Hello,

We make assembly equipment and sell it through dealers to small electronics factories. They ask for a benchtop automatic screwdriving gantry with two heads, each serving its own station, so that one side can be loaded while the other runs. We expect to sell 300 a year.

Each station carries 8 kg of fixture and work. Every screw within an area of 170 by 250 mm must be in reach, with its head 40 to 110 mm above the mounting surface, and the work must come clear of the driver for loading. The screws are M2 pan heads to ISO 7045, mostly up to 8 mm long. Some users run 16 mm and will accept a resetting for it. We need 0.7 N m, five seconds a screw in the worst hole, and the same hole found again within 0.1 mm. A missing screw, a screw left high or a wrong torque must be reported.

The machine has to take the feeders and bits that our dealers stock. The feeder is 191 mm long, 126 wide and 141 high on its feet. It offers the screw 20 mm in from its front face, 77 mm above the surface it stands on. Bits are 100 mm long, with a 4 mm half-moon shank and a ball groove.

The bench space is 1,200 mm wide, 850 deep and 900 high, with everything that moves inside it. The machine may weigh 120 kg. Users have single-phase 220 V, 1,000 W, and air at 0.5 to 0.7 MPa.

The dealer guards the heads. We need an emergency stop in reach at either station, which cuts drive power and lets no head fall. Where a moving part runs up to a fixed end on the loading side, keep the 25 mm finger gap of ISO 13854. Dropped screws must stay out of the drives. Dealers service with hand tools and want to reach motors and electronics with the customer's fixtures left on.

Regards

## Design

**Loads to design for**

A loaded table is about 11 kg: 8 kg of payload and an estimated 3 kg of table and saddle. A complete head is about 7 kg, of which 2.7 kg rides on its vertical slide. These own masses are estimates, to be weighed.

**Design decisions**

1. **The bridge stands still and the work travels.** A travelling bridge would carry the beam (5.8 kg) and both heads, 20 kg before its legs, and would tie both stations to one front-to-rear motion. Instead, each station has its own table with 370 mm of travel. Fully forward, the table's rear edge is 5 mm in front of the screwdriver, so the work loads freely.

2. **The feeder sets the cross travel.** Each feeder stands outside its table, with its pick-up point 313 mm from the middle of the machine. The bit runs from 70 to 320 mm, and so covers the feeder and all of a 195 by 290 mm table but a 2.5 mm strip at its inner edge. At their inner stops the 91 mm wide heads are 49 mm apart. Their vacuum ejectors are staggered front to rear so that they pass.

3. **Belts for X and Y, a ball screw for Z.**
   - At 500 mm/s a screw of 10 mm lead would turn at 3,000 rpm, too fast for a stepper to keep its torque. A 20-tooth, 3 mm belt pulley moves 60 mm a turn and needs 500 rpm.
   - The 1.2 N m motor gives 1.2 / 0.00955 = 126 N at its peak, and half of that at speed. 63 N / 11 kg gives a loaded table 5.7 m/s².
   - On Z the same pulley would let a 0.3 N m brake hold only 31 N against 26 N of weight. With a 12 by 10 screw it holds 2π × 0.3 / 0.010 = 188 N.
   - The 0.6 N m Z motor pushes with up to 2π × 0.6 / 0.010 × 0.9 = 339 N. The bit is 87 mm ahead of the screw, which makes 30 N m. Two long size 12 blocks bear 72 N m.

4. **A light welded base with machined seats.** A cast-iron base with 10 mm walls would weigh 41 kg in its deck and 33 kg in its skirt. With some 60 kg of other parts that breaks the 120 kg limit. The base is therefore a 2 mm steel shell on three 3 mm ribs. Six pads are faced in one plane after welding, so the table beds don't depend on weld distortion.

5. **A closed beam on slim columns.** The 110 by 118 mm aluminium box sags about 0.005 mm under two heads at mid-span (137 N, 810 mm, I = 4.3 × 10⁶ mm⁴). The 30 by 110 mm columns stand outside the base and leave its full width to the stations. Both heads starting the same way push 126 N sideways. On a rigid base that moves the beam 0.01 mm with stiff joints, or 0.045 mm if the top joints gave no stiffness.

6. **The screwdriver floats, and so does its nozzle.** The tool rises 8 mm against two springs, so the bit presses with about 33 to 46 N, weight included, while Z follows the screw. A flag trips a switch at 3 mm of float. If it is still tripped at the end height, the screw stands high. The suction nozzle has its own 12 mm float on the same rail, and a vacuum switch reports a missing screw.

7. **Torque comes from a geared servo.** 0.18 N m × 5, less gearbox loss, gives 0.8 N m at 1,000 rpm. The driver reports torque and angle for each screw. A sprung sleeve releases the bit, which drops through the nozzle once the tip is out.

8. **Covers that the carriages straddle.** Fixed strips lie over the rails, and the carriages reach round them with ears. The gaps in which they run stay open: 14 mm high beside each table strip, and 15 mm wide along the top of the beam. The table strip has a 4 mm spine against a leaning hand. A finger can reach in under the strip from the side, and on a buffer alone the saddle would come within 10 mm of the front stop block. Each 10 mm buffer therefore stands on a 25 mm post, and the saddle stops 35 mm short of the block. The table sits 25 mm forward on its saddle; centred, its rear edge would stay 20 mm under the screwdriver.

9. **Power, lines and stopping.**
   - The two emergency stops act through a safety relay on two contactors in series, which part the 48 V supply from the drivers. The motion card then takes away the enable lines, and the drivers close the Z brakes.
   - Shaft power with everything running is about 2 × (84 + 32 + 32 + 34) = 364 W, from a 600 W supply.
   - Lines run through the rib windows, up the columns and along the beam to a cable chain of 50 mm radius for each head. Separators part the lines into four lanes.

10. **Service with the fixtures on.** The drivers lie under the side decks, which slide out to the rear beneath the saddles. The card lies under the centre deck. X motors come out through hatches in the beam's back, once the beam cover has been slid out sideways and the belt slackened. Y motors are reached behind the rear panel. A Y belt is slackened with its table on. A table strip bent down at both ends would be caught under the table, so its rear end is a separate angle. Free of its three screws, the strip is lifted 5 mm at the front and drawn out forward, which bares the belt's idler.

**How the pieces are made at 300 a year**

- Shell, columns, decks and covers: laser-cut steel, bent where needed, powder-coated. Edges are brushed by hand, which is slow on the large blanks.
- Beam, Y beds and screwdriver housings: aluminium 6063 extrusions, sawn and machined. The constant section gives the rail walls and ducts.
- Carriages, saddles, plates and brackets: milled 6061. Dowels keep the ball screw's three bores in line.
- Spindle and nozzle body: turned stainless 303. Nozzle tip and chuck sleeve: stainless 420, hardened and ground, because they wear.
- Bought: motors, drivers, rails, ball screws, belts, bearings, feeders, chains, supplies, switches, screen and air parts.

**Order of assembly**

1. Weld the shell and columns; face the pads and column caps, ream, and coat.
2. Fit controls, floor, feet and the wired electrical plate.
3. Build each Y bed on the bench, dowel it to its pads, and add saddle, cover and table.
4. Mount columns and beam, then X rails, belts, carriages and covers.
5. Build the Z axes, floats, chains, covers and screwdrivers.
6. Slide each nozzle up over its bit, which centres it, and tighten it there.
7. Plug in the bridge's leads, then fit decks, rear panel, shelves and feeders.
8. Test earthing and stops, then home and teach.

**Check against the brief**

- Two independent stations: met, each with its own table, head and feeder. 300 a year: not shown; the shop hours for a machine, with the brushing of edges, have still to be worked out.
- Payload 8 kg: drive sized for it; to be tested.
- Area 170 by 250 mm: met; 192 by 290 mm of the table is in reach.
- Work clear of the driver for loading: met, by 5 mm, for work no longer than the table.
- Screw heads at 40 to 110 mm: met. The bit reaches 35 mm above the table and the nozzle rises to 133 mm, which leaves 117 mm under a 16 mm screw. Thin work needs a raised fixture.
- Screws to 8 mm: met. The left head lifts 25.8 mm out of its feeder and the right one 10.8 mm. For 16 mm screws the right shelf moves to the column's lower holes.
- Torque 0.7 N m: met, 0.8 N m.
- Five seconds a screw: to be tested. X 0.97 s (2 × 243 mm), Z 0.84 s (2 × 126 mm) and 20 turns in 1.2 s make 3.0 s, plus starts and stops.
- Repeat within 0.1 mm: to be tested. One encoder count is 0.015 mm.
- Fault reports: sensors provided; to be tested.
- Stocked feeders: met. The shelf takes 191 by 126 mm with 0.75 mm of play at each end and 2 mm at each side, and the head picks up 20 mm in and 77 mm up. Stocked bits: not yet certain. Length and shank diameter fit, 100 and 4 mm. The chuck's ball sits 10 mm from the shank's end, and the side of its drive pin lies 0.55 mm from the bit's axis; the brief gives neither the groove's place nor the depth of the half-moon's flat, so the dealers must be asked for both.
- Space: met. Width is about 1,010 mm with the feeder leads. Depth is 737 mm, and the tables stay within it. The covers stand 742 mm high, and the screwdriver leads arch to about 800 mm.
- Mass: not yet certain. The estimate of 100 to 110 kg leaves as little as 10 kg to the limit of 120 kg; the pieces' masses must be added up before release, and the first machine weighed.
- 220 V, 1,000 W: met, with 708 W of supply output, which stays within the limit at any efficiency above 71%; such supplies reach about 85%. Air at 0.5 to 0.7 MPa: met, with a regulator for 0.05 to 0.85 MPa.
- Emergency stops: one on the front panel at each station, 337 mm from the middle; power cut and brakes provided; to be tested.
- Finger gap: not fully met. The saddle stops 35 mm from the front stop block and from the rear end block, and 55 mm from the front end block. With a buffer squeezed flat, 35 - 10 = 25 mm stay free. The buffer's rubber face, 10 mm across, still closes on what it meets, and a fingertip held just there would be squeezed. Under the strip, the saddle's front edge also ends 5 mm over the fixed yoke of the belt's idler, with 1 mm between them, and could catch a fingertip that hangs down behind the yoke. A guard for that place and for the buffers has still to be worked out; the model has none yet.
- Dropped screws: missed. A screw can still roll in beside the table strips or fall into the gap on top of the beam; how well the rail blocks' wipers cope is to be tested. Brush strips must close both gaps, but bent bristles don't fit into the 2 to 3 mm free under the saddles and carriages that run through them. It has to be worked out how the brushes are held, and how deep saddles and carriages can be undercut beside their rail blocks. The brushes' drag, and whether they hold back an M2 screw, are to be tested. The model has neither brushes nor undercuts yet.
- Service access: met. For a change of Y motor the table strip comes out under the table: its 4 mm spine must rise over the front end block, and 6 mm are free above the strip.

Weak spots that I must mend or watch:

- Above 70 N the belt's slack strand goes loose, so accelerations stay within the rated 63 N.
- A 10 N push at the middle of the beam cover bends it 2 mm, onto a carriage. The cover needs a spine like the table strip's, which isn't drawn yet.
- The nozzle arm passes the screwdriver's foot with only 0.3 mm of play. Its front is milled back by that much, because the two would otherwise rub in one plane; that they slide freely must be checked on the first machine.

design.py (build123d, millimetres) builds the pieces and their assembly, and ends with product, the parts list, where each made piece names the folder of its shop programs. Part 1 of 5:

FILE: design.py
"""Benchtop screwdriving gantry with two heads: two Y tables, two X carriages on one beam, two Z slides, two servo screwdrivers."""

import math
from contextlib import contextmanager
from functools import cache, partial

from build123d import *


SIDES, HAND = (-1, 1), {-1: "left", 1: "right"}  # the two stations
UP, DOWN, LEFT, RIGHT, FRONT, REAR = (0, 0, 1), (0, 0, -1), (-1, 0, 0), (1, 0, 0), (0, -1, 0), (0, 1, 0)
CLEAR = {3: 3.4, 4: 4.5, 5: 5.5, 6: 6.6, 8: 9}  # clearance holes
COUNTERBORE = {3: (6, 3.4), 4: (8, 4.4), 5: (10, 5.4)}  # diameter and depth for cap screws
CLINCH = {3: (4.2, 6.3, 1.5), 4: (5.4, 7.9, 2), 6: (8.7, 11, 4)}  # clinch nuts: hole, body, its height
STUD_HOLE = 4  # for an M4 clinch stud
PRESS, JOURNAL = 0.02, 0.006  # a press fit's hole is so much smaller, a bearing's shaft so much larger
SLIP = 0.02  # a reamed hole that slides onto a dowel is so much larger
LEAD_IN = 0.5  # chamfer at bearing seats and pilots
BEND_RELIEF = 2  # step in an edge that lies inside a bend
COVER_T, SHELL_T, RIB_T = 1.5, 2, 3  # sheet gauges; a bend's inner radius is one thickness
EDGE_BREAK = 0.3  # every laser-cut blank has its edges brushed round to this on both faces, before it is bent, welded or coated; they are drawn square

# ---- Base. Its origin is on the bench, under the middle of the machine.
BASE_W, BASE_D = 780, 730
SKIRT_Z, KNEE_Z, DECK_Z = 12, 35, 166
SLOPE = 35  # of the control panel, from upright
CORNER_R = 24
RIM_W = 32  # white rim beside the deck
DECK_T, DECK_FRONT = 4, -260
SIDE_X, FRONT_Y, REAR_Y = BASE_W / 2, -BASE_D / 2, BASE_D / 2
INNER_X, LEDGE_Z = SIDE_X - SHELL_T, DECK_Z - DECK_T
BROW_Y = FRONT_Y + (DECK_Z - KNEE_Z) * math.tan(math.radians(SLOPE))
PANEL = Plane((0, FRONT_Y, KNEE_Z), RIGHT, (0, -math.cos(math.radians(SLOPE)), math.sin(math.radians(SLOPE))))
SCREEN_AT, SCREEN_BEZEL, SCREEN_CUT, SCREEN_DEEP = 77, (200, 146), (192, 138), 26  # 7 inch panel cut-out
SCREEN_CLIPS = [(side * 89, SCREEN_AT + rise) for side in SIDES for rise in (-45, 25)]
BUTTON_AT, BUTTON_HOLE, BUTTON_X = 96, 19.2, {"Blue": 143.5, "Yellow": 202.5, "Green": 261.5}
ESTOP_AT, ESTOP_HOLE, ESTOP_X = 93, 22.3, 337
PORT_X, PORT_W, PORT_TOP, PORT_Z, PORT_RECESS = 245, 97, 32, 23.5, 9
USB_X, USB_CUT, USB_EARS = (-23.5, 23.5), (15, 8), 29  # USB type A panel socket
DSUB_X, DSUB_CUT, DSUB_EARS = -19.5, (17.6, 9.6), 25  # DE-9 shell
ROCKER_X, ROCKER_CUT = 20, (19.2, 13)
FOOT_H, FOOT_X, FOOT_OFF = 15, 340, -3  # off the middle of its rib, clear of the bend
FLOOR_Z = FOOT_H + COVER_T
RIB_Y, RIB_FLANGE, RIB_TOP = (-215, 122, 272), 30, 127
BED_PAD, BED_PAD_T, BED_DOWEL = (108, 16), 5, 17  # welded on the ribs under the Y beds
RIB_WINDOWS, RIB_WINDOW, RIB_WINDOW_Z = (-300, -150, 0, 150, 300), (120, 70), 74
FLOOR_SCREWS = (-280, -95, 95, 280)
LEDGE_W, RIM_PLUG = 45, (375, -212)
RIM_SCREWS = [(351.5, y) for y in (-250, 32, 333)]
POST_X = 63  # deck screws between the tables
DECK_STRIP, STRIP_POST_X = (85, 170), 95  # inner and front edge of the two strips that carry the Y home switches, behind the tables
REAR_SCREWS = [(side * 376, z) for side in SIDES for z in (30, 140)]
TEACH_AT, TEACH_STEPS, TEACH_SCREWS = (33.5, -198), (4, 11, 13), [(-3.5, -4), (3.5, -4)]

# ---- Bridge
COLUMN_W, COLUMN_D, COLUMN_Y, COLUMN_Z = 30, 110, 250, (20, 511)
COLUMN_X = SIDE_X + COLUMN_W / 2
COLUMN_BOLTS = [(side * 36, z) for side in SIDES for z in (42, 125)]
COLUMN_DUCT, COLUMN_DUCT_Z, SEAT_T = (62, 60), 84, 12
CAP_T, CAP_BOLTS, CAP_DUCT = 8, 36, (16, 58)
CAP_PROUD, CAP_DOWEL, COLUMN_DOWELS = 2, 45.5, [(side * 44, COLUMN_DUCT_Z) for side in SIDES]
PAD_T, FEEDER_LEAD_Z = 8, 300
BEAM_Z, BEAM_Y, BEAM_H, BEAM_D = 566, 197, 110, 118  # height of the middle, rail seat, section
BEAM_COVER_L, BEAM_COVER_H, BEAM_TOP_L = 836, 112, 772
BEAM_L = BEAM_COVER_L - 2 * COVER_T
BEAM_WALL, BEAM_BACK, BEAM_LIP, BEAM_DUCT = 5, 4, 25, (84, 52)
BEAM_COVER_SCREWS = [(side * 409, rise) for side in SIDES for rise in (-34.5, 34.5)]
BEAM_TOP_SCREWS = [(side * x, n) for side in SIDES for x in (178, 350) for n in (13, -103)]
END_CAP_SCREWS, END_CAP_TOP_SCREW = (-18, 18), (396, -103)
HATCH, HATCH_OPENING, HATCH_SCREWS = 92, 76, 83  # in the beam's back, behind each motor

# ---- Belt axis, the same for X and Y. It runs along its own x
SEAT_WALL, RAIL_GAUGE = 8, 62
RAILS = {  # width, height, hole pitch, screw, counterbore, its depth
    15: (15, 15, 60, 4, 7.5, 5.3),
    12: (12, 8, 25, 3, 6, 4.5),
}
BLOCKS = {  # top above the seat, gap, width, length, steel length, holes along and across, thread, its depth, rail
    15: (28, 4.3, 34, 61.4, 39.4, 26, 26, 4, 5, 15),
    12: (13, 3, 27, 34.7, 21.7, 15, 20, 3, 3.5, 12),
    "12 long": (13, 3, 27, 45.4, 32.4, 20, 20, 3, 3.5, 12),  # 36 N m of static pitching moment
}
BLOCK_TOP, MINI_TOP = BLOCKS[15][0], BLOCKS[12][0]
MINI_W, MINI_L, LONG_L = BLOCKS[12][2], BLOCKS[12][3], BLOCKS["12 long"][3]
DATUM_Y = (RAIL_GAUGE + RAILS[15][0] + 4) / 2  # three 4 mm pins, against which the first rail of a pair is pushed; the runner then aligns the second
PLATE_T, EAR_TOP, STRIP_TOP, STRIP_LIP = 10, 53, 47, 7  # carriage plate, its ears, and the cover that they straddle
NEMA23_BOLTS, NEMA23_PILOT, NEMA17_BOLTS, NEMA17_PILOT = 47.14, 38.1, 31, 22
BELT_PITCH, BELT_W, PULLEY_TEETH, BELT_Z = 3, 15, 20, 13  # HTD 3M
PITCH_R = PULLEY_TEETH * BELT_PITCH / (2 * math.pi)
BELT_BACK, BELT_LAND = PITCH_R + 0.8, PITCH_R - 0.38
CLAMP_TEETH, CLAMP_TOOTH, CLAMP_SCREWS = 10, 2.2, [(-10, 2), (10, 2)]
CLAMP_Z, CLAMP_DEEP, CLAMP_SLIT = BELT_Z - BELT_W / 2 - 0.5, BELT_W + 1, (BELT_LAND - 0.05, BELT_BACK + 0.05)
CLAMP_SEATS = [((k - (CLAMP_TEETH - 1) / 2) * BELT_PITCH, BELT_LAND - 0.15, CLAMP_Z) for k in range(CLAMP_TEETH)]
CLAMP_WALL, KEEPER_TAPPED, KEEPER_DRILLED = BELT_BACK + 3, 5, 6
CLAMP_KEEPERS = [(side * 9, CLAMP_WALL, BELT_Z + 5) for side in SIDES]  # a set screw on each end of the belt, clear above the rail
YOKE_FOOT, YOKE_SLOT, YOKE_SCREWS, YOKE_WALL = 9, 3, [(-25.5, -6), (-25.5, 1.3)], (-20, -14)
YOKE_EAR, IDLER_SLEEVE, IDLER_PLAY = 3, (5, 8, 20), 0.3  # the sleeve (bore, outside, length) stands on the lower ear, and has its play under the upper one
JACK_AT, JACK_REACH = (7, 17), 37  # the bolt that draws the idler toward its stop block; from the middle of that block to the idler
BUFFER_L, BUFFER_Z, STOP_T, STOP_FOOT, STOP_BUFFER, STOP_SCREWS = 10, 33, 8, 8, 8, 18
SENSOR_GAP = 0.5  # half a switch's range; its thread sets it

X_RANGE, X_NOW = (70, 320), {-1: 70, 1: 91}  # heads, from the middle of the beam
X_RAIL, X_MOTOR, X_IDLER, X_DATUMS = 760, 358, JACK_REACH, (-360, 0, 360)
X_CLAMP = 3  # outward of the carriage's middle: a buffer can give 8 before the clamp meets the idler, and 7 before the pulley
CARRIAGE_L, CARRIAGE_BLOCKS, CARRIAGE_EAR = 112, 30.75, (80, 58, 68)  # ears: length, inner and outer face
HEAD_BOLTS = [(a * 14, b * 63) for a in SIDES for b in SIDES]
HEAD_DOWELS = [(0, side * 63) for side in SIDES]
X_STOP = X_RANGE[1] + CARRIAGE_L / 2 + BUFFER_L + STOP_T / 2
X_HOMES, X_HOME_Z = [(side * 60, 0, 0) for side in SIDES], CLAMP_Z - SENSOR_GAP  # the belt clamp comes over the switch 3.5 before the inner stop

Y_X, Y_RANGE, Y_NOW = 165, (-125, 245), 30  # saddles
Y_RAIL, Y_MOTOR, Y_DATUMS = 580, 321, (-190, 50, 290)
Y_MID, Y_SEAT_Z = 50, RIB_TOP + BED_PAD_T + SEAT_WALL  # middle of the rails
SADDLE_L, SADDLE_BLOCKS, SADDLE_EAR = 136, 37, (50, 58)
FINGER_GAP = 25 + BUFFER_L  # left between the saddle and the block that stops it; ISO 13854 asks for 25, which stay free with the buffer squeezed flat
Y_STOP = Y_RANGE[0] - SADDLE_L / 2 - FINGER_GAP - STOP_T / 2
Y_IDLER = Y_STOP + JACK_REACH
END_T, END_W, END_BUFFER, END_BOLTS = 10, 92, 12, 20
Y_ENDS = [Y_MID + side * (Y_RANGE[1] + (SADDLE_L + END_T) / 2 + FINGER_GAP - Y_MID) for side in SIDES]
BED_W, BED_LIP, BED_BOLTS, BED_ENDS = 100, 62, 44, (Y_ENDS[0] - END_T / 2, 360)
LIP_SCREWS = [(y, 57) for y in (-251, 352)]
STRIP_W, STRIP_SCREWS, STRIP_SCREW_Z, DECK_GAP = 97, 32, 35.5, 99
SPINE_W, SPINE_T, SPINE_WELDS = 70, 4, (95, 44, 7)  # under the cover strip; its plug welds: pitch along and across, count along
FLAG_AT, FLAG_T, FLAG_SCREWS = -52, 12, (-8, 8)
Y_HOMES, Y_HOME_Z = {side: (side * (Y_X - 67.5), 200) for side in SIDES}, DECK_Z + 1 - SENSOR_GAP  # the flag comes over the switch 8 before the rear stop
TABLE_W, TABLE_L, TABLE_T = 195, 290, 10  # the bit stops 35 above it, so thin work lies on the user's fixture
TABLE_GRID, TABLE_POCKET, TABLE_POCKET_Y = (40, 5, 7), (24, 14, 5), 104
TABLE_BOLTS = [(a * 31, b * 54) for a in SIDES for b in SIDES]
TABLE_AHEAD = 25  # the table's middle lies so far in front of the saddle's, so that the work comes clear of the screwdriver

# ---- Head. Its origin is on the bit's axis, level with the cover's lower edge.
BIT_Y, HEAD_Z = 30, 402
HEAD_W, HEAD_H, HEAD_FRONT = 91, 340, 35
HEAD_REAR, HEAD_IN = BEAM_Y - EAR_TOP - BIT_Y, HEAD_W / 2 - COVER_T
COVER_NOTCH = (62, 68)  # behind the screwdriver
COVER_SCREWS = (21, 98, 200)
HOOD_SIDE, HOOD_REAR, HOOD_LIP, HOOD_SCREWS = 170, 237, 9, (124, 142)
EJECTOR_OUT, EJECTOR_Z, EJECTOR_Y, EJECTOR_EARS = 21, 296, {-1: 75, 1: 142}, 21  # staggered, so that the heads can close up
Z_RANGE, Z_NOW = (-66, 34), {-1: -4, 1: 2}  # underside of the tool foot
STOP_BOLT = (-37.5, 80)
BACK_T, FOOT_T, BACK_TOP, MOTOR_PLATE_T = 10, 10, 234, 8
BACK_Y = HEAD_REAR - BACK_T
Z_RAIL, Z_RAIL_X, Z_RAIL_AT = 150, 29, 86
SCREW_Y, SCREW_LEAD, NUT_BODY, NUT_CIRCLE = 87, 10, 24, 32
HOUSING_Z, HOUSING_H, HOUSING_BOLTS, HOUSING_CAP, HOUSING_STOP = 174, 17, 24, 25, (33, 80)
FOOT_BOLTS, MOTOR_PLATE_BOLTS = 18, 34
FOOT_DOWELS, HOUSING_DOWELS, MOTOR_PLATE_DOWELS = 28, 34, 24  # they hold the ball screw's three bores in line
Z_DATUMS = [(Z_RAIL_X + (RAILS[12][0] + 3) / 2, z) for z in (36, 136)]  # 3 mm pins beside the first rail
THRUST_W, THRUST_PROUD = 7, 0.5  # the pair of bearings stands out of its seat, so that the cap bears on it and not on the block
Z_HOME, Z_HOME_Y = (HOUSING_STOP[0], SCREW_Y - 17, HOUSING_Z + 5), HOUSING_STOP[1] - 2.5 - SENSOR_GAP  # the home pin passes the switch 3 before the upper stop

# ---- Z slide and floats. Their origin is on the bit's axis
TOOL_W, TOOL_FOOT_H = 60, 22
TOOL_BACK_Y = (38.5, 47)
SLIDE_Y = (TOOL_BACK_Y[1] + MINI_TOP, 70)
NUT_BLOCK_Z, NUT_SEAT_Z, Z_BLOCK_AT, Z_BLOCK_SUNK, HOME_PIN_SUNK = (82, 130), 124, 101, 4, 8
SLIDE_BOLTS = [(side * 25.5, z) for side in SIDES for z in (106.5, 120)]
TOOL_FLOAT, NOZZLE_FLOAT = 8, 12
FLOAT_RAIL_Z, BRIDGE_H, SLIDE_FOOT_T = (2, 107), 10, 8
TOOL_BLOCK_AT = FLOAT_RAIL_Z[1] - TOOL_FLOAT - LONG_L / 2 - 0.3  # its end cap stays clear of the bridge
NOZZLE_BLOCK_AT = FLOAT_RAIL_Z[0] + MINI_L / 2
TOOL_BOLT_SUNK = 8
LUG_Z, POST_AT, TOOL_BOLTS, BRIDGE_BOLTS, SLIDE_FOOT_BOLTS = (3, 58), (22, 53), (23.5, 15), 11, 6
LUG_X, TOOL_DOWELS = 17, [(side * TOOL_BOLTS[0], 5) for side in SIDES]
LIP_H, LIP_OUT, ARM_LIP_Z, TOOL_LIP_Z = 2, 16, (8, 32), (72, 94)  # lips that bear on the side of a block, and set bit and nozzle parallel to the rail
ARM_TOP, ARM_SPRING_TOP, ARM_W, ARM_BOLTS = 37, 72, 20, 5.5
ARM_Y, TOOL_ARCH, SPRING_ROOM = 43, ARM_TOP + NOZZLE_FLOAT, 6.4
ARM_PLAY = 0.3  # between the nozzle arm's front and the tool foot
FLOAT_SWITCH, SWITCH_BOSS = (TOOL_W / 2 - SENSOR_GAP, ARM_Y, 126), (20, 11)  # its face looks sideways; inner face and width of its boss
FLOAT_TRIP, TRIP_SLOT, TRIP_SCREWS, TRIP_T = 3, 4, (32, 46), 2  # the flag covers the switch from 3 of the 8 mm on; its slots set that from 1 to 5
NOZZLE_D, NOZZLE_BORE, NOZZLE_FLAT, NOZZLE_BUSH = 20, 4.5, 8.5, (5.5, 4)
NOZZLE_TIP_D, NOZZLE_TIP_BORE, NOZZLE_SOCKET, NOZZLE_SCREW_Z = 6, 3.3, 7, -77.5
HEAD_POCKET, POCKET_MOUTH = (4.1, 1.5), 4.9  # for the head of an ISO 7045 M2 screw, 4 x 1.6
FOOT_PLAY = (3.9, 6.5)  # wide holes and counterbores, which let the bit centre the nozzle
NOZZLE_FOOT_Z, NOZZLE_BODY_Z, NOZZLE_TIP_Z, NOZZLE_PORT_Z = (-55, -47), -81, -100, -66

# ---- Screwdriver, on the same origin
FLANGE_TOP, SHELL_TOP, LID_T, TOOL_R, TIE_BOLTS = 33, 149, 5, 5, 48
SPIGOT_D, SPINDLE_D, SPINDLE_SEATS, BIT_D = 30, 15, (5, 16), 4
SPINDLE_BEARING, SPINDLE_END_PLAY, FOOT_LIP = (24, 5), 0.2, 21.5  # two 6802, outside and width; the tool foot's lip keeps them in
SPINDLE_Z, COLLAR_D, COLLAR_Z, BIT_Z = (-18, 30.5), 18, (-13, 0), (-98, 2)
SPINDLE_SHOULDER, SPINDLE_FLANGE = SPINDLE_SEATS[1] + SPINDLE_BEARING[1], (17, 3)  # top of the bearings; diameter and underside of the flange below them
CHUCK_D, COLLAR_PLAY, COLLAR_LIFT = 9, 0.05, SPINDLE_FLANGE[1] - COLLAR_Z[1]
COLLAR_SEAT, COLLAR_RELIEF = (11.6, -5.5), (10.4, -9.8)  # diameter and floor of the spring's room, and of the room that frees the ball
BALL_D, BALL_AT, BALL_SEAT = 3, (0, 2.98, -8), (3.1, 2.1)  # the seat's hole ends so far from the axis; the drill's cone keeps the ball from falling in
BIT_FLAT, DRIVE_PIN_AT, CLIP_GROOVE, CLIP_T = 0.5, (1.55, -0.5), (7, 0.95), 0.9
PIN_FLAT, PIN_FLAT_W = 3.5, 3  # milled across the nose, so that the drill for the drive pin starts square
DRIVE_SCREW_Z, GEARBOX_BOLTS, GEARBOX_SHAFT, GEAR_RATIO = 26.5, NEMA17_BOLTS, (8, 20), 5  # NEMA 17 face
SPINDLE_BORES = (SPINDLE_BEARING[0] + 0.02, NEMA17_PILOT + 0.03)  # H7; the outer rings stand still, and slide in

CHAIN_H, CHAIN_W, CHAIN_R, CHAIN_PITCH, CHAIN_Y = 18, 56, 50, 20, 234
CHAIN_FIXED, CHAIN_BEND, CHAIN_END, CHAIN_SCREWS = 54, 232, 6, 10  # fixed end; middle of the bend with the head at its inner stop
CHAIN_CHEEK, CHAIN_STUD = 13, 9  # where the end bracket snaps onto the last link
CHAIN_LANES = (("Z home", "float", "vacuum"), ("tool",), ("brake", "Z motor", "Z encoder"), ("air",))  # front to rear, with a separator between them
SEPARATOR_T, CHAIN_GAP = 1.5, 1.2  # the gap lies beside each line
BEAM_DUCT_Z = BEAM_Y - CHAIN_Y
CHAIN_Z = BEAM_Z + BEAM_H / 2 + COVER_T + CHAIN_H / 2

# ---- Feeders. A shelf's origin is under the feeder's outlet face; x points away from the tables.
FEEDER_X, FEEDER_L, FEEDER_W, FEEDER_H, FEEDER_STEP, FEEDER_LEGS = 293, 191, 126, 132, (70, 65), 9
SHELF_Z, SHELF_T, SHELF_X, SHELF_W = {-1: 223, 1: 238}, 10, (-12, 204), 154
ARM_SIDE, ARM_REACH, ARM_COLUMN_BOLTS = 18, (-78, 300), 30
ARM_X = SIDE_X + COLUMN_W - FEEDER_X
BEARER_X, BEARER_W, BEARER_T, BEARER_BOLTS = 31, 120, 12, 40
SHELF_BOLTS = [(x, side * 40) for x in (45, 100) for side in SIDES]
FENCE_T, FENCE_H, SHELF_NOTCH = 10, 28, (14, 92)
FENCE_LEAD_IN, SIDE_PLAY, END_PLAY = 2, 2, 0.75
FENCE_JACKS = [(side * 20, 20) for side in SIDES]  # set screws, which bring the pick-up point onto the bit's line and clamp the feeder
FENCE_Y, FENCE_X = (FEEDER_W + FENCE_T) / 2 + SIDE_PLAY, (FEEDER_L + FENCE_T) / 2 + END_PLAY
FENCES = {  # length, half the bolts' distance, and places with their turn; a fence's +y faces the feeder
    "Side fence": (62, 20, [(85, side * FENCE_Y, 90 + 90 * side) for side in SIDES]),
    "End fence": (26, 7, [(FEEDER_L / 2 + end * FENCE_X, side * 60, 90 * end) for end in SIDES for side in SIDES]),
}

# ---- Electrics, all
TRAY_X, TRAY_Y, TRAY_Z = 342, (-191, 92), FOOT_H + 12
TRAY_TOP = TRAY_Z + SHELL_T
TRAY_POSTS = [(x, y) for x in (-135, 135) for y in (-185, 68)] + [(side * 331, -60) for side in SIDES]
DRIVER_X, DRIVER_Y, DRIVER_EARS = {"Y": 233, "X": 265, "Z": 297, "Tool": 329}, 12, 55  # all under the side decks, clear of the Y beds
SUPPLIES = {  # place, size, distances between the holes, their thread, how deep a screw may enter
    "Main": ((-10, 12), (225, 124, 41), (150, 50), 4, 4),
    "Logic": ((-250, -125), (129, 97, 30), (105, 77), 3, 2),
}
CARRIER_EAR = 16
CARD_AT, CARD_SIZE, CARD_R, CARD_T, CARD_POST = (-10, -125), (180, 110), 3, 1.6, 8
CARD_HOLES = [(x, side * 50) for x in (-85, 0, 85) for side in SIDES] + [(side * 45, 0) for side in SIDES]
CARD_PLUGS = {  # x, y, turn
    "fan": (0, 38, 0), "USB": (-46, -47, 0), "supply": (-30, -47, 0), "screen": (-14, -47, 0), "stop": (14, -47, 0), "debug": (46, -47, 0),
    **{f"{hand} buttons": (side * 64, -47, 0) for side, hand in HAND.items()},
    **{f"{hand} {axis}": (side * x, 47, 0) for side, hand in HAND.items() for axis, x in zip(DRIVER_X, (14, 30, 46, 64))},
    **{f"{hand} {name}": (side * 82, 13 * k - 39, 90) for side, hand in HAND.items() for k, name in enumerate(("feeder", "X home", "Z home", "float", "vacuum", "valve", "Y home"))},
}
DIN_AT, DIN_L, DIN_SCREWS = (230, -125), 200, 92
DIN_X = {"Shunt regulator": [-87], "Contactor": [-61.5, -34], "Safety relay": [-8.5], "Terminal row": [31.5], "Breaker": [78]}
TRAY_EARTH, RIB_EARTH, REAR_EARTH = (325, -178), (225, RIB_WINDOW_Z), (255, 68)
VALVE_AT, VALVE_EARS = (110, 190), 36
REGULATOR_AT, REGULATOR_STUB = (333, 100), (14, 12)  # outside, on the right side behind the column: y and z; its outlet reaches in through the wall
REGULATOR_EARS = [(side * 16.5, 30) for side in SIDES]
FAN_AT, FAN_BOLTS, INLET_AT, INLET_CUT, INLET_EARS = (-70, 85), 71.5, (300, 80), (27.5, 47.5), 20


# ================================================================ Features


def square(a, b=None, at=(0, 0)):
    """The four corners of a bolt pattern."""
    return [(at[0] + i * a / 2, at[1] + k * (b or a) / 2) for i in SIDES for k in SIDES]


def span(size, middle=0):
    return middle - size / 2, middle + size / 2


def on(points, z):
    return [(x, y, z) for x, y in points]


def block(xs, ys, zs, mode=Mode.ADD):
    with Locations(tuple(sum(s) / 2 for s in (xs, ys, zs))):
        Box(*(abs(b - a) for a, b in (xs, ys, zs)), mode=mode)


def cut(xs, ys, zs):
    block(xs, ys, zs, Mode.SUBTRACT)


def pegs(points, way, d, length, mode=Mode.ADD):
    with Locations(*[Plane(p, z_dir=way) for p in points]):
        Cylinder(d / 2, length, align=(Align.CENTER, Align.CENTER, Align.MIN), mode=mode)


def holes(points, way, d, depth):
    """Holes from the points along way. One of a thread's size is tapped."""
    pegs(points, way, d, depth, Mode.SUBTRACT)


def bolt_holes(points, way, thread, depth, sunk=None):
    """Clearance holes, counterbored for cap screws."""
    holes(points, way, CLEAR[thread], depth)
    holes(points, way, COUNTERBORE[thread][0], sunk or COUNTERBORE[thread][1])


def clinch_holes(nuts, t):
    """nuts: their thread, their places on the sheet's far face, and the way that their screws go."""
    for thread, points, way in nuts:
        holes(points, -Vector(way), CLINCH[thread][0], t)


def seat(point, way, d, depth):
    """A bore with a lead-in."""
    holes([point], way, d, depth)
    with Locations(Plane(point, z_dir=way)):
        Cone(d / 2 + LEAD_IN, d / 2, LEAD_IN, align=(Align.CENTER, Align.CENTER, Align.MIN), mode=Mode.SUBTRACT)


def outline(*corners):
    """A polygon; a corner's third number is its radius."""
    with BuildSketch() as sketch:
        Polygon(*[c[:2] for c in corners], align=None)
        for x, y, radius in [c for c in corners if len(c) > 2]:
            fillet(sketch.vertices().sort_by_distance((x, y, 0))[0], radius)
    return sketch.sketch


def rounded(xs, ys, radius):
    return outline((xs[0], ys[0], radius), (xs[1], ys[0], radius), (xs[1], ys[1], radius), (xs[0], ys[1], radius))


def prism(sketch, axis, ends, mode=Mode.ADD):
    """Extrudes a sketch between two places on an axis. The sketch lies in the other two, in the order x, y, z."""
    plane, way = {"x": (Plane.YZ, RIGHT), "y": (Plane.XZ, REAR), "z": (Plane.XY, UP)}[axis]
    extrude(Pos(Vector(way) * min(ends)) * (plane * sketch), amount=max(ends) - min(ends), dir=way, mode=mode)


def window(axis, ends, a, b, radius):
    prism(rounded(a, b, radius), axis, ends, Mode.SUBTRACT)


def bent(t, *skin):
    """Section of bent sheet. skin is its outer face; the metal lies to the left of it."""
    points = [Vector(p) for p in skin]
    normals = [Vector(UP).cross(b - a).normalized() for a, b in zip(points, points[1:])]
    inner = [p + (a + b) * (t / (1 + a.dot(b))) for p, a, b in zip(points, normals[:1] + normals, normals + normals[-1:])]
    corners = lambda line, r: [(p.X, p.Y, r) if 0 < k < len(line) - 1 else (p.X, p.Y) for k, p in enumerate(line)]
    return outline(*corners(points, 2 * t), *corners(inner[::-1], t))


def turned(*profile, mode=Mode.ADD):
    """Revolves (diameter, z) corners about z."""
    revolve(Plane.XZ * outline(*[(d / 2, z) for d, z in profile]), Axis.Z, mode=mode)


def hexagon(flats, zs, mode=Mode.ADD):
    prism(outline(*[(flats / math.sqrt(3) * math.cos(k * math.pi / 3), flats / math.sqrt(3) * math.sin(k * math.pi / 3)) for k in range(6)]), "z", zs, mode)


def rail_holes(size, length, middle=0):
    pitch = RAILS[size][2]
    count = int((length - 12) // pitch) + 1
    return [middle + (k - (count - 1) / 2) * pitch for k in range(count)]


def block_holes(places):
    return [p for at in places for p in square(*BLOCKS[15][5:7], at)]


def mini_holes(kind, x, z):
    """Holes of a miniature block that runs upright."""
    return square(BLOCKS[kind][6], BLOCKS[kind][5], (x, z))


def shifted(points, at):
    return [(x + at[0], y + at[1]) for x, y in points]


# ================================================================ Base shell, arc welded and ground flush


def make_front_panel():
    t, corner_x = SHELL_T, SIDE_X - CORNER_R
    corner_rise = CORNER_R / math.sin(math.radians(SLOPE))
    with BuildPart() as panel:
        prism(bent(t, (DECK_FRONT, DECK_Z), (BROW_Y, DECK_Z), (FRONT_Y, KNEE_Z), (FRONT_Y, SKIRT_Z)), "x", span(BASE_W))
        with BuildSketch(PANEL):  # the slope follows the round corners
            with Locations(*[(side * SIDE_X, 0) for side in SIDES]):
                Rectangle(2 * CORNER_R, 2 * (corner_rise + t))
            with Locations(*[(side * corner_x, corner_rise + t) for side in SIDES]):
                Ellipse(CORNER_R, corner_rise, mode=Mode.SUBTRACT)
        extrude(amount=3 * t, both=True, mode=Mode.SUBTRACT)
        for side in SIDES:
            cut((side * corner_x, side * SIDE_X), (FRONT_Y, FRONT_Y + 2 * t), (SKIRT_Z, KNEE_Z))
            cut(span(PORT_W, side * PORT_X), (FRONT_Y, FRONT_Y + t), (SKIRT_Z, PORT_TOP))
        with BuildSketch(PANEL):
            with Locations((0, SCREEN_AT)):
                RectangleRounded(*SCREEN_CUT, 1)
            with Locations(*[(side * x, BUTTON_AT) for side in SIDES for x in BUTTON_X.values()]):
                Circle(BUTTON_HOLE / 2)
            with Locations(*[(side * ESTOP_X, ESTOP_AT) for side in SIDES]):
                Circle(ESTOP_HOLE / 2)
        extrude(amount=-t, mode=Mode.SUBTRACT)
    return panel.part


SIDE_NUTS = {side: [(4, [(x, REAR_Y - COVER_T - SHELL_T, z) for x, z in REAR_SCREWS if x * side > 0], FRONT)] for side in SIDES}
REGULATOR_SCREWS = shifted(REGULATOR_EARS, REGULATOR_AT)
REGULATOR_NUTS = [(4, [(INNER_X, y, z) for y, z in REGULATOR_SCREWS], LEFT)]


@cache
def side_wall():
    t, rear, slope = SHELL_T, REAR_Y - COVER_T, math.radians(SLOPE)
    corner_x, corner_y, wall_top = SIDE_X - CORNER_R, FRONT_Y + CORNER_R, DECK_Z - 2 * t
    under_slope = lambda y: KNEE_Z + (y - FRONT_Y - t / math.cos(slope)) / math.tan(slope)
    rim_ends = (DECK_FRONT + 0.5, rear - 3 * t)
    with BuildPart() as side:
        prism(bent(t, (SIDE_X, corner_y), (SIDE_X, rear), (corner_x, rear)), "z", (SKIRT_Z, wall_top - t))
        slant = outline((corner_y, under_slope(corner_y)), (BROW_Y + t, under_slope(BROW_Y + t) - 1), (BROW_Y + t, DECK_Z), (corner_y, DECK_Z))
        prism(slant, "x", (INNER_X, SIDE_X), Mode.SUBTRACT)
        under_brow = outline((BROW_Y - t, under_slope(BROW_Y - t) - 1), (BROW_Y + t, DECK_Z - t - 0.3), (rim_ends[0] - t, DECK_Z - t - 0.3),
                             (rim_ends[0] - t, wall_top - 2 * t), (BROW_Y - t, wall_top - 2 * t))
        prism(under_brow, "x", (INNER_X, SIDE_X))
        prism(bent(t, (SIDE_X, wall_top - 2 * t), (SIDE_X, DECK_Z), (SIDE_X - RIM_W, DECK_Z)), "y", rim_ends)
        with BuildSketch(Plane.XY.offset(SKIRT_Z)):  # rolled front corner
            with Locations((corner_x, corner_y)):
                Circle(CORNER_R)
                Circle(CORNER_R - t, mode=Mode.SUBTRACT)
                Rectangle(CORNER_R, CORNER_R, align=(Align.MIN, Align.MAX), mode=Mode.INTERSECT)
        extrude(amount=under_slope(corner_y) - SKIRT_Z)
        trim = []  # its top edge runs just under the slope, square to the sheet
        for angle in map(math.radians, range(-10, 101, 10)):
            low = under_slope(corner_y - CORNER_R * math.cos(angle)) - 0.3
            ray = Plane((corner_x, corner_y, 0), (math.sin(angle), -math.cos(angle), 0), (-math.cos(angle), -math.sin(angle), 0))
            trim.append(Wire.make_polygon([ray.from_local_coords(p) for p in ((CORNER_R - 2 * t, low), (CORNER_R + t, low), (CORNER_R + t, 100), (CORNER_R - 2 * t, 100))]))
        add(Solid.make_loft(trim).intersect(Solid.make_box(50, 50, 200, Plane((corner_x - 10, corner_y - 50, 0)))), mode=Mode.SUBTRACT)
        holes([(*RIM_PLUG, DECK_Z)], DOWN, 13, t)
        clinch_holes(SIDE_NUTS[1], t)
        holes([(SIDE_X, COLUMN_Y + y, z) for y, z in COLUMN_BOLTS], LEFT, CLEAR[8], t)
        holes([(SIDE_X, COLUMN_Y + y, z) for y, z in COLUMN_DOWELS], LEFT, CLEAR[6], t)
        window("x", (INNER_X, SIDE_X), span(COLUMN_DUCT[0], COLUMN_Y), span(COLUMN_DUCT[1], COLUMN_DUCT_Z), 8)
    return side.part


def make_right_side():
    with BuildPart() as side:
        add(side_wall())
        clinch_holes(REGULATOR_NUTS, SHELL_T)
        holes([(SIDE_X, *REGULATOR_AT)], LEFT, REGULATOR_STUB[0] + 1, SHELL_T)
    return side.part


def make_left_side():
    with BuildPart() as side:
        add(mirror(side_wall(), Plane.YZ, mode=Mode.PRIVATE))
    return side.part


def port_plate(cutouts, ears):
    """Recessed plate for two sockets. Its face is y = 0, and its legs are welded behind the front panel."""
    half, leg = PORT_W / 2 + COVER_T, SHELL_T - PORT_RECESS
    with BuildPart() as plate:
        prism(bent(COVER_T, (half, leg), (half, COVER_T), (-half, COVER_T), (-half, leg)), "z", (SKIRT_Z - PORT_Z, KNEE_Z - 1 - PORT_Z))
        for x, (w, h) in cutouts:
            window("y", (0, COVER_T), span(w, x), span(h), 0.5)
        holes([(x + side * pitch / 2, 0, 0) for x, pitch in ears for side in SIDES], REAR, CLEAR[3], COVER_T)
    return plate.part


def make_usb_plate():
    return port_plate([(x, USB_CUT) for x in USB_X], [(x, USB_EARS) for x in USB_X])


def make_power_plate():
    return port_plate([(DSUB_X, DSUB_CUT), (ROCKER_X, ROCKER_CUT)], [(DSUB_X, DSUB_EARS)])


DECK_POSTS, STRIP_POSTS = [(side * POST_X, y) for side in SIDES for y in RIB_Y[1:]], [(side * STRIP_POST_X, RIB_Y[2]) for side in SIDES]


def rib_nuts(y):
    """For the bottom panel; for the deck posts on all but the front rib, and for the feet on all but the middle one."""
    top, low = RIB_TOP - RIB_T, FLOOR_Z + RIB_T
    posts, feet = (4, [(x, 0, top) for x, at in DECK_POSTS + STRIP_POSTS if at == y], DOWN), (6, [(side * FOOT_X, FOOT_OFF, low) for side in SIDES], UP)
    return [(4, [(x, 0, low) for x in FLOOR_SCREWS], UP)] + [posts] * (y != RIB_Y[0]) + [feet] * (y != RIB_Y[1])


RIB_STUD = (RIB_EARTH[0], RIB_FLANGE / 2 - RIB_T, RIB_EARTH[1])


def rib(half):
    """Channel across the base; its web is at +y. All ribs have the same holes."""
    edge = RIB_FLANGE / 2
    with BuildPart() as channel:
        prism(bent(RIB_T, (-edge, FLOOR_Z), (edge, FLOOR_Z), (edge, RIB_TOP), (-edge, RIB_TOP)), "x", (-half, half))
        for x in RIB_WINDOWS:
            window("y", (edge - RIB_T, edge), span(RIB_WINDOW[0], x), span(RIB_WINDOW[1], RIB_WINDOW_Z), 15)
        clinch_holes(rib_nuts(RIB_Y[2]), RIB_T)
        holes([(side * Y_X + x, 0, RIB_TOP) for side in SIDES for x in (-BED_BOLTS, -BED_DOWEL, BED_BOLTS)], DOWN, CLEAR[6], RIB_T)  # under the pad's holes
        holes([RIB_STUD], REAR, STUD_HOLE, RIB_T)
    return channel.part


def make_cross_rib():
    return rib(INNER_X)


def make_bridge_rib():
    return rib(INNER_X - SEAT_T)


def make_bed_pad():
    """All six are faced in one plane, tapped and reamed once the shell is welded."""
    with BuildPart() as pad:
        prism(rounded(span(BED_PAD[0]), span(BED_PAD[1]), 2), "z", (0, BED_PAD_T))
        holes([(side * BED_BOLTS, 0, 0) for side in SIDES], UP, 5, BED_PAD_T)
        holes([(-BED_DOWEL, 0, 0)], UP, 5 - PRESS, BED_PAD_T)
    return pad.part


def make_column_seat():
    with BuildPart() as plate:
        prism(rounded(span(COLUMN_D + 10), (COLUMN_Z[0], 146), 5), "x", (-SEAT_T, 0))
        window("x", (-SEAT_T, 0), span(COLUMN_DUCT[0]), span(COLUMN_DUCT[1], COLUMN_DUCT_Z), 8)
        holes([(0, y, z) for y, z in COLUMN_BOLTS], LEFT, 8, SEAT_T)
        holes([(0, y, z) for y, z in COLUMN_DOWELS], LEFT, 6 - PRESS, SEAT_T)
    return plate.part


def make_deck_ledge():
    with BuildPart() as ledge:
        block((INNER_X - LEDGE_W, INNER_X), (DECK_FRONT + 2, REAR_Y - 8), span(DECK_T))
        holes(on(RIM_SCREWS, DECK_T / 2), DOWN, 4, DECK_T)
        holes(on([RIM_PLUG], DECK_T / 2), DOWN, 6, DECK_T)
    return ledge.part


# ================================================================ Panels of the base


def slots(plane, length, width, places, depth):
    with BuildSketch(plane) as vents:
        with Locations(*places):
            SlotOverall(length, width, rotation=90)
    extrude(vents.sketch, amount=depth, both=True, mode=Mode.SUBTRACT)


def ears(at, pitch):
    return [(at[0] + side * pitch, at[1]) for side in SIDES]


AIR_HOLES = [(side * VALVE_AT[0], VALVE_AT[1] + k * VALVE_EARS) for side in SIDES for k in SIDES]
FEET = [(side * FOOT_X, y + FOOT_OFF) for side in SIDES for y in RIB_Y[::2]]
BOTTOM_NUTS = [(3, on(AIR_HOLES, 0), DOWN)]
REAR_NUTS, REAR_STUD = [(3, [(x, -COVER_T, z) for x, z in ears(INLET_AT, INLET_EARS)], FRONT)], (REAR_EARTH[0], 0, REAR_EARTH[1])


def make_bottom_panel():
    with BuildPart() as panel:
        prism(rounded(span(2 * INNER_X - 2), (FRONT_Y + PORT_RECESS + 4, REAR_Y - 4), 12), "z", (0, COVER_T))
        holes([(x, y, 0) for x in FLOOR_SCREWS for y in RIB_Y], UP, CLEAR[4], COVER_T)
        holes(on(FEET, 0), UP, CLEAR[6], COVER_T)
        holes(on(TRAY_POSTS, 0), UP, 7.1, COVER_T)  # clinch standoffs
        clinch_holes(BOTTOM_NUTS, COVER_T)
        slots(Plane.XY, 60, 5, [(k * 14, -280) for k in range(-9, 10)], COVER_T)  # air inlet
    return panel.part


def make_rear_panel():
    with BuildPart() as panel:
        prism(rounded(span(2 * INNER_X - 4), (SKIRT_Z, LEDGE_Z), 2), "y", (-COVER_T, 0))
        holes([(x, 0, z) for x, z in REAR_SCREWS + square(FAN_BOLTS, at=FAN_AT)], FRONT, CLEAR[4], COVER_T)
        for k in range(-4, 5):  # fan grille
            slots(Plane.XZ, 2 * math.sqrt(37**2 - (8 * k) ** 2) // 2 * 2, 5, [(FAN_AT[0] + 8 * k, FAN_AT[1])], COVER_T)
        window("y", (-COVER_T, 0), span(INLET_CUT[0], INLET_AT[0]), span(INLET_CUT[1], INLET_AT[1]), 2)  # IEC 60320 C14 module
        clinch_holes(REAR_NUTS, COVER_T)
        holes([REAR_STUD], FRONT, STUD_HOLE, COVER_T)
    return panel.part


DRIVER_HOLES = [(side * x, DRIVER_Y + k * DRIVER_EARS) for side in SIDES for x in DRIVER_X.values() for k in SIDES]
CARRIER_HOLES = [(x, y + side * (size[1] + CARRIER_EAR) / 2) for (x, y), size, *_ in SUPPLIES.values() for side in SIDES]
TRAY_NUTS, TRAY_STUD = [(4, on(DRIVER_HOLES + CARRIER_HOLES + ears(DIN_AT, DIN_SCREWS), 0), DOWN)], (*TRAY_EARTH, 0)


def make_electrical_plate():
    with BuildPart() as plate:
        prism(rounded((-TRAY_X, TRAY_X), TRAY_Y, 8), "z", (0, SHELL_T))
        holes(on(TRAY_POSTS, 0), UP, CLEAR[4], SHELL_T)
        for at, _, pitches, *_ in SUPPLIES.values():
            holes(on(square(*pitches, at), 0), UP, 10, SHELL_T)  # for the screw heads under the carrier
        clinch_holes(TRAY_NUTS, SHELL_T)
        holes([TRAY_STUD], UP, STUD_HOLE, SHELL_T)
        holes(on(shifted(CARD_HOLES, CARD_AT), 0), UP, 4.2, SHELL_T)  # clinch standoffs
    return plate.part


def supply_carrier(name):
    """A supply is screwed from below; on this plate it comes out from above."""
    _, (length, width, _), pitches, thread, _ = SUPPLIES[name]
    with BuildPart() as plate:
        prism(rounded(span(length), span(width + 2 * CARRIER_EAR), 5), "z", (0, SHELL_T))
        holes(on(square(*pitches), 0), UP, CLEAR[thread], SHELL_T)
        holes([(0, side * (width + CARRIER_EAR) / 2, 0) for side in SIDES], UP, CLEAR[4], SHELL_T)
    return plate.part


def make_main_carrier():
    return supply_carrier("Main")


def make_logic_carrier():
    return supply_carrier("Logic")


def make_motion_card():
    with BuildPart() as board:
        prism(rounded(span(CARD_SIZE[0]), span(CARD_SIZE[1]), CARD_R), "z", (0, CARD_T))
        holes(on(CARD_HOLES, 0), UP, 3.2, CARD_T)
    return board.part


SIDE_DECK_SCREWS = [(Y_X + w, y) for y, w in LIP_SCREWS]
STRIP_SWITCH = (*Y_HOMES[1], DECK_T / 2)
CENTRE_DECK_SCREWS, DECK_STRIP_SCREWS = ([(side * (Y_X - w), y) for side in SIDES] for y, w in LIP_SCREWS)
CENTRE_DECK_X = Y_X - DECK_GAP / 2


def make_side_deck():
    """Over the drivers, the terminals and the breaker. It slides out to the rear, under the saddle."""
    with BuildPart() as deck:
        prism(rounded((Y_X + DECK_GAP / 2, SIDE_X - RIM_W - 0.5), (DECK_FRONT + 0.5, REAR_Y), 1), "z", span(DECK_T))
        holes(on(SIDE_DECK_SCREWS + RIM_SCREWS, DECK_T / 2), DOWN, CLEAR[4], DECK_T)
    return deck.part


def make_centre_deck():
    """Over the card and the main supply. With the tables run to the rear, it lifts and draws out forward; no cable hangs on it."""
    inner, front = DECK_STRIP
    half = [(CENTRE_DECK_X, DECK_FRONT + 0.5, 1), (CENTRE_DECK_X, front - 0.4, 1), (inner - 0.4, front - 0.4, 1), (inner - 0.4, REAR_Y, 1)]
    with BuildPart() as deck:
        prism(outline(*half, *[(-x, y, r) for x, y, r in half[::-1]]), "z", span(DECK_T))
        holes(on(CENTRE_DECK_SCREWS + DECK_POSTS, DECK_T / 2), DOWN, CLEAR[4], DECK_T)
        holes([(side * TEACH_AT[0] + x, TEACH_AT[1] + y, DECK_T / 2) for side in SIDES for x, y in TEACH_SCREWS], DOWN, 3, DECK_T)
    return deck.part


def make_deck_strip():
    inner, front = DECK_STRIP
    with BuildPart() as strip:
        prism(rounded((inner, CENTRE_DECK_X), (front, REAR_Y), 1), "z", span(DECK_T))
        holes(on([DECK_STRIP_SCREWS[1], STRIP_POSTS[1]], DECK_T / 2), DOWN, CLEAR[4], DECK_T)
        holes([STRIP_SWITCH], DOWN, 5, DECK_T)  # home switch, M5 x 0.5
    return strip.part


def make_teach_block():
    foot, notch, top = TEACH_STEPS
    with BuildPart() as gauge:
        prism(outline((-8, 0), (8, 0), (8, top), (1, top), (1, foot), (-8, foot)), "x", span(14))
        cut(span(8), (1, 8), (notch, top))
        holes(on(TEACH_SCREWS, 0), UP, CLEAR[3], foot)
    return gauge.part


# ================================================================ Columns. x = 0 is the side of the base, y = 0 the column's middle.

COLUMN_IN, COLUMN_SHEET = (RIB_T, COLUMN_W - RIB_T), (COLUMN_Z[0], COLUMN_Z[1] - CAP_PROUD)
ARM_HOLES = [(side * ARM_COLUMN_BOLTS, z - ARM_SIDE / 2) for side in SIDES for z in SHELF_Z.values()]


def make_column_channel():
    half = COLUMN_D / 2
    with BuildPart() as channel:
        prism(bent(RIB_T, (RIB_T, -half), (COLUMN_W, -half), (COLUMN_W, half), (RIB_T, half)), "z", COLUMN_SHEET)
        holes([(COLUMN_W, y, z) for y, z in COLUMN_BOLTS], LEFT, 14, RIB_T)  # the foot bolts go in here
        holes([(COLUMN_W, y, z) for y, z in ARM_HOLES], LEFT, CLEAR[6], RIB_T)
        holes([(COLUMN_W, 0, FEEDER_LEAD_Z)], LEFT, 11, RIB_T)
    return channel.part


def make_column_plate():
    with BuildPart() as plate:
        block((0, RIB_T), span(COLUMN_D), COLUMN_SHEET)
        holes([(0, y, z) for y, z in COLUMN_DOWELS], RIGHT, 6 + SLIP, RIB_T)
        holes([(0, y, z) for y, z in COLUMN_BOLTS], RIGHT, CLEAR[8], RIB_T)
        window("x", (0, RIB_T), span(COLUMN_DUCT[0]), span(COLUMN_DUCT[1], COLUMN_DUCT_Z), 8)
    return plate.part


def make_column_cap():
    """It stands proud of the sheets, and is faced, tapped and reamed once the column is welded."""
    with BuildPart() as cap:
        prism(rounded(COLUMN_IN, span(COLUMN_D - 2 * RIB_T), RIB_T + 0.5), "z", (-CAP_T, 0))
        window("z", (-CAP_T, 0), span(CAP_DUCT[0] - 4, COLUMN_W / 2), span(CAP_DUCT[1]), 4)
        holes([(COLUMN_W / 2, side * CAP_BOLTS, 0) for side in SIDES], DOWN, 6, CAP_T)
        holes([(COLUMN_W / 2, side * CAP_DOWEL, 0) for side in SIDES], DOWN, 5 - PRESS, CAP_T)  # the rear one takes the dowel
    return cap.part


def make_arm_pad():
    """Welded inside the column; its two rows of holes set the feeder's height."""
    with BuildPart() as pad:
        prism(rounded(span(2 * ARM_COLUMN_BOLTS + 28), (ARM_HOLES[0][1] - 14, ARM_HOLES[1][1] + 14), 4), "x", (COLUMN_IN[1] - PAD_T, COLUMN_IN[1]))
        holes([(COLUMN_IN[1], y, z) for y, z in ARM_HOLES], LEFT, 6, PAD_T)
    return pad.part


# ================================================================ Belt axes

GAUGE = [side * RAIL_GAUGE / 2 for side in SIDES]
X_BLOCKS, Y_BLOCKS = square(2 * CARRIAGE_BLOCKS, RAIL_GAUGE), square(2 * SADDLE_BLOCKS, RAIL_GAUGE)
PLATE_Z = (BLOCK_TOP, BLOCK_TOP + PLATE_T)
BEAM_FEET = [(side * COLUMN_X, BEAM_Y - COLUMN_Y + k * CAP_BOLTS) for side in SIDES for k in SIDES]
BEAM_DOWELS = [(side * COLUMN_X, BEAM_Y - COLUMN_Y - CAP_DOWEL) for side in SIDES]
HATCH_HOLES = [p for side in SIDES for p in square(HATCH_SCREWS, at=(side * X_MOTOR, 0))]
BED_DOWELS = [(x, BED_DOWEL) for x in RIB_Y[::2]]
CHAIN_ANCHORS = [(side * (CHAIN_FIXED + CHAIN_END), BEAM_Y - CHAIN_Y + k * CHAIN_SCREWS) for side in SIDES for k in SIDES]


def drive_holes(motor, idler, way):
    """Seats of a belt drive in the rail wall."""
    holes([(motor, 0, 0)], DOWN, NEMA23_PILOT + 0.1, SEAT_WALL)
    holes(on(square(NEMA23_BOLTS, at=(motor, 0)), 0), DOWN, 5, SEAT_WALL)
    holes([(idler + way * x, way * y, 0) for x, y in YOKE_SCREWS], DOWN, 4, SEAT_WALL)


def beam_section():
    half, lip = BEAM_H / 2, BEAM_H / 2 - 4
    shell = outline((-half, -BEAM_D, 2), (half, -BEAM_D, 2), (half, BEAM_LIP, 1), (lip, BEAM_LIP, 1), (lip, 0, 1), (-lip, 0, 1), (-lip, BEAM_LIP, 1), (-half, BEAM_LIP, 1))
    return shell - rounded(span(BEAM_H - 2 * BEAM_WALL), (BEAM_BACK - BEAM_D, -SEAT_WALL), 2)

def make_beam():
    half = BEAM_H / 2
    with BuildPart() as beam:
        prism(beam_section(), "x", span(BEAM_L))
        holes([(x, y, 0) for x in rail_holes(15, X_RAIL) for y in GAUGE], DOWN, 4, SEAT_WALL)
        holes([(x, side * STOP_SCREWS, 0) for x in (-X_STOP, 0, X_STOP) for side in SIDES], DOWN, 4, SEAT_WALL)
        for side in SIDES:
            drive_holes(side * X_MOTOR, side * X_IDLER, side)
            window("z", (-BEAM_D, BEAM_BACK - BEAM_D), span(HATCH_OPENING, side * X_MOTOR), span(HATCH_OPENING), 8)
            cut(span(2 * BEND_RELIEF, side * BEAM_L / 2), (half - BEND_RELIEF, half), (-BEAM_D, BEAM_LIP))  # clears the end cap's bend
            window("y", (-half, BEAM_WALL - half), span(CAP_DUCT[0], side * COLUMN_X), span(CAP_DUCT[1], BEAM_Y - COLUMN_Y), 6)
            holes([(side * BEAM_L / 2, y, -SEAT_WALL / 2) for y in END_CAP_SCREWS], (-side, 0, 0), 3, 9)
            holes([(side * END_CAP_TOP_SCREW[0], half, END_CAP_TOP_SCREW[1])], FRONT, 3, BEAM_WALL)
        holes(on(HATCH_HOLES, -BEAM_D), UP, 3, BEAM_BACK)
        holes([(x, DATUM_Y, 0) for x in X_DATUMS], DOWN, 4 - PRESS, SEAT_WALL)
        holes([(x, -half, z) for x, z in BEAM_DOWELS], REAR, 5 + SLIP, BEAM_WALL)
        holes(X_HOMES, DOWN, 5, SEAT_WALL)  # home switches, M5 x 0.5
        holes([(x, -half, z) for x, z in BEAM_FEET], REAR, CLEAR[6], BEAM_WALL)
        holes([(x, half, z) for x, z in BEAM_FEET], FRONT, 11, BEAM_WALL)
        holes([(x, half, z) for x, z in BEAM_TOP_SCREWS + CHAIN_ANCHORS], FRONT, 3, BEAM_WALL)
        window("y", (half - BEAM_WALL, half), span(BEAM_DUCT[0]), span(BEAM_DUCT[1], BEAM_DUCT_Z), 6)
    return beam.part


def make_beam_hatch():
    """Behind it the X motor, with its pulley, comes straight out, and its plugs and the harness are in reach."""
    with BuildPart() as hatch:
        prism(rounded(span(HATCH), span(HATCH), 4), "z", (-COVER_T, 0))
        holes(on(square(HATCH_SCREWS), 0), DOWN, CLEAR[3], COVER_T)
    return hatch.part


def make_beam_top():
    """Wear strip for the cable chains."""
    low, high = BEAM_H / 2, BEAM_H / 2 + COVER_T
    with BuildPart() as strip:
        prism(rounded(span(BEAM_TOP_L - 1), (-BEAM_D, BEAM_LIP), 1), "y", (low, high))
        holes([(x, high, z) for x, z in BEAM_TOP_SCREWS + CHAIN_ANCHORS], FRONT, CLEAR[3], COVER_T)
        window("y", (low, high), span(BEAM_DUCT[0]), span(BEAM_DUCT[1], BEAM_DUCT_Z), 6)
    return strip.part


def strip_section(width):
    return bent(COVER_T, (width / 2, STRIP_TOP - STRIP_LIP), (width / 2, STRIP_TOP), (-width / 2, STRIP_TOP), (-width / 2, STRIP_TOP - STRIP_LIP))


def make_beam_cover():
    with BuildPart() as cover:
        prism(strip_section(BEAM_COVER_H), "x", span(BEAM_COVER_L))
        holes(on(BEAM_COVER_SCREWS, STRIP_TOP), DOWN, CLEAR[3], COVER_T)
    return cover.part


END_CAP_NUTS = {side: [(3, [(x, y, STRIP_TOP - 2 * COVER_T) for x, y in BEAM_COVER_SCREWS if x * side > 0], DOWN)] for side in SIDES}


@cache
def make_right_end_cap():
    t, out, half, front = COVER_T, BEAM_COVER_L / 2, BEAM_H / 2, STRIP_TOP - COVER_T
    with BuildPart() as cap:
        prism(bent(t, (out, -half), (out, half + t), (BEAM_TOP_L / 2, half + t)), "z", (-BEAM_D, BEAM_LIP))
        prism(bent(t, (out, BEAM_LIP), (out, front), (out - 16, front)), "y", span(BEAM_H - 10))
        clinch_holes(END_CAP_NUTS[1], t)
        holes([(out, y, -SEAT_WALL / 2) for y in END_CAP_SCREWS], LEFT, CLEAR[3], t)
        holes([(END_CAP_TOP_SCREW[0], half + t, END_CAP_TOP_SCREW[1])], FRONT, CLEAR[3], t)
    return cap.part


def make_left_end_cap():
    with BuildPart() as cap:
        add(mirror(make_right_end_cap(), Plane.YZ, mode=Mode.PRIVATE))
    return cap.part


def make_carriage():
    """Its ears reach round the beam cover and carry the head."""
    ear_l, ear_in, ear_out = CARRIAGE_EAR
    x, y, e = CARRIAGE_L / 2, ear_in - 6, ear_l / 2
    quarter = [(x, y, 3), (e, y, 7), (e, ear_out, 3)]
    half = quarter + [(-a, b, r) for a, b, r in quarter[::-1]]
    with BuildPart() as carriage:
        prism(outline(*half, *[(-a, -b, r) for a, b, r in half]), "z", (BLOCK_TOP, EAR_TOP))
        cut(span(CARRIAGE_L), (-ear_in, ear_in), (PLATE_Z[1], EAR_TOP))
        bolt_holes(on(block_holes(X_BLOCKS) + shifted(CLAMP_SCREWS, (X_CLAMP, 0)), PLATE_Z[1]), DOWN, 4, PLATE_T)
        holes(on(HEAD_BOLTS, EAR_TOP), DOWN, 5, 16)
        holes(on(HEAD_DOWELS, EAR_TOP), DOWN, 4 - PRESS, 10)
        holes([(-x, 0, BUFFER_Z)], RIGHT, 4, 9)
    return carriage.part


def make_stop_block():
    with BuildPart() as stop:
        prism(outline((-22.5, 0), (22.5, 0), (22.5, STOP_FOOT), (13.5, STOP_FOOT), (13.5, 39), (-13.5, 39), (-13.5, STOP_FOOT), (-22.5, STOP_FOOT)), "x", span(STOP_T))
        holes([(0, side * STOP_SCREWS, 0) for side in SIDES], UP, CLEAR[4], STOP_FOOT)
        holes([(STOP_T / 2, side * STOP_BUFFER, BUFFER_Z) for side in SIDES], LEFT, 4, STOP_T)
        holes([(STOP_T / 2, side * JACK_AT[0], JACK_AT[1]) for side in SIDES], LEFT, CLEAR[4], STOP_T)
    return stop.part


def make_idler_yoke():
    """A bolt draws it along its two slots, to 35 N in each strand: plucked, a free X strand sounds 46 Hz and a Y strand 29."""
    outer, inner = YOKE_WALL
    low, high = YOKE_EAR, YOKE_EAR + IDLER_SLEEVE[2] + IDLER_PLAY
    with BuildPart() as yoke:
        prism(outline((-31, 0), (7, 0), (7, low), (inner, low, 3.2), (inner, high, 3.2), (7, high), (7, 27), (outer, 27), (outer, YOKE_FOOT), (-31, YOKE_FOOT)), "y", span(22))
        holes([(outer, *JACK_AT)], RIGHT, 4, inner - outer)
        with BuildSketch():
            with Locations(*YOKE_SCREWS):
                SlotCenterToCenter(YOKE_SLOT, CLEAR[4])
        extrude(amount=YOKE_FOOT, mode=Mode.SUBTRACT)
        holes([(0, 0, 0)], UP, 5 - PRESS, 27)  # reamed for the axle
    return yoke.part


def make_belt_clamp():
    """The belt's two ends are pushed edgewise into the slit; a row of drilled holes takes their teeth."""
    with BuildPart() as clamp:
        block(span(CLAMP_TEETH * BELT_PITCH + 3), (-4, CLAMP_WALL), (CLAMP_Z, BLOCK_TOP))
        cut(span(50), CLAMP_SLIT, (CLAMP_Z, CLAMP_Z + CLAMP_DEEP))
        holes(CLAMP_SEATS, UP, CLAMP_TOOTH, CLAMP_DEEP)
        holes(on(CLAMP_SCREWS, BLOCK_TOP), DOWN, 4, 11)
        holes(CLAMP_KEEPERS, FRONT, 3, KEEPER_TAPPED)
        holes(CLAMP_KEEPERS, FRONT, 2.5, KEEPER_DRILLED)
    return clamp.part


def bed_section():
    wall, top = BED_W / 2, LEDGE_Z - Y_SEAT_Z
    half = [(wall + 4, -SEAT_WALL, 1), (wall + 4, top - 6, 1), (BED_LIP, top - 6, 1), (BED_LIP, top, 0.5), (wall, top, 0.5), (wall, 0, 1)]
    return outline(*half, *[(-y, z, r) for y, z, r in half[::-1]])
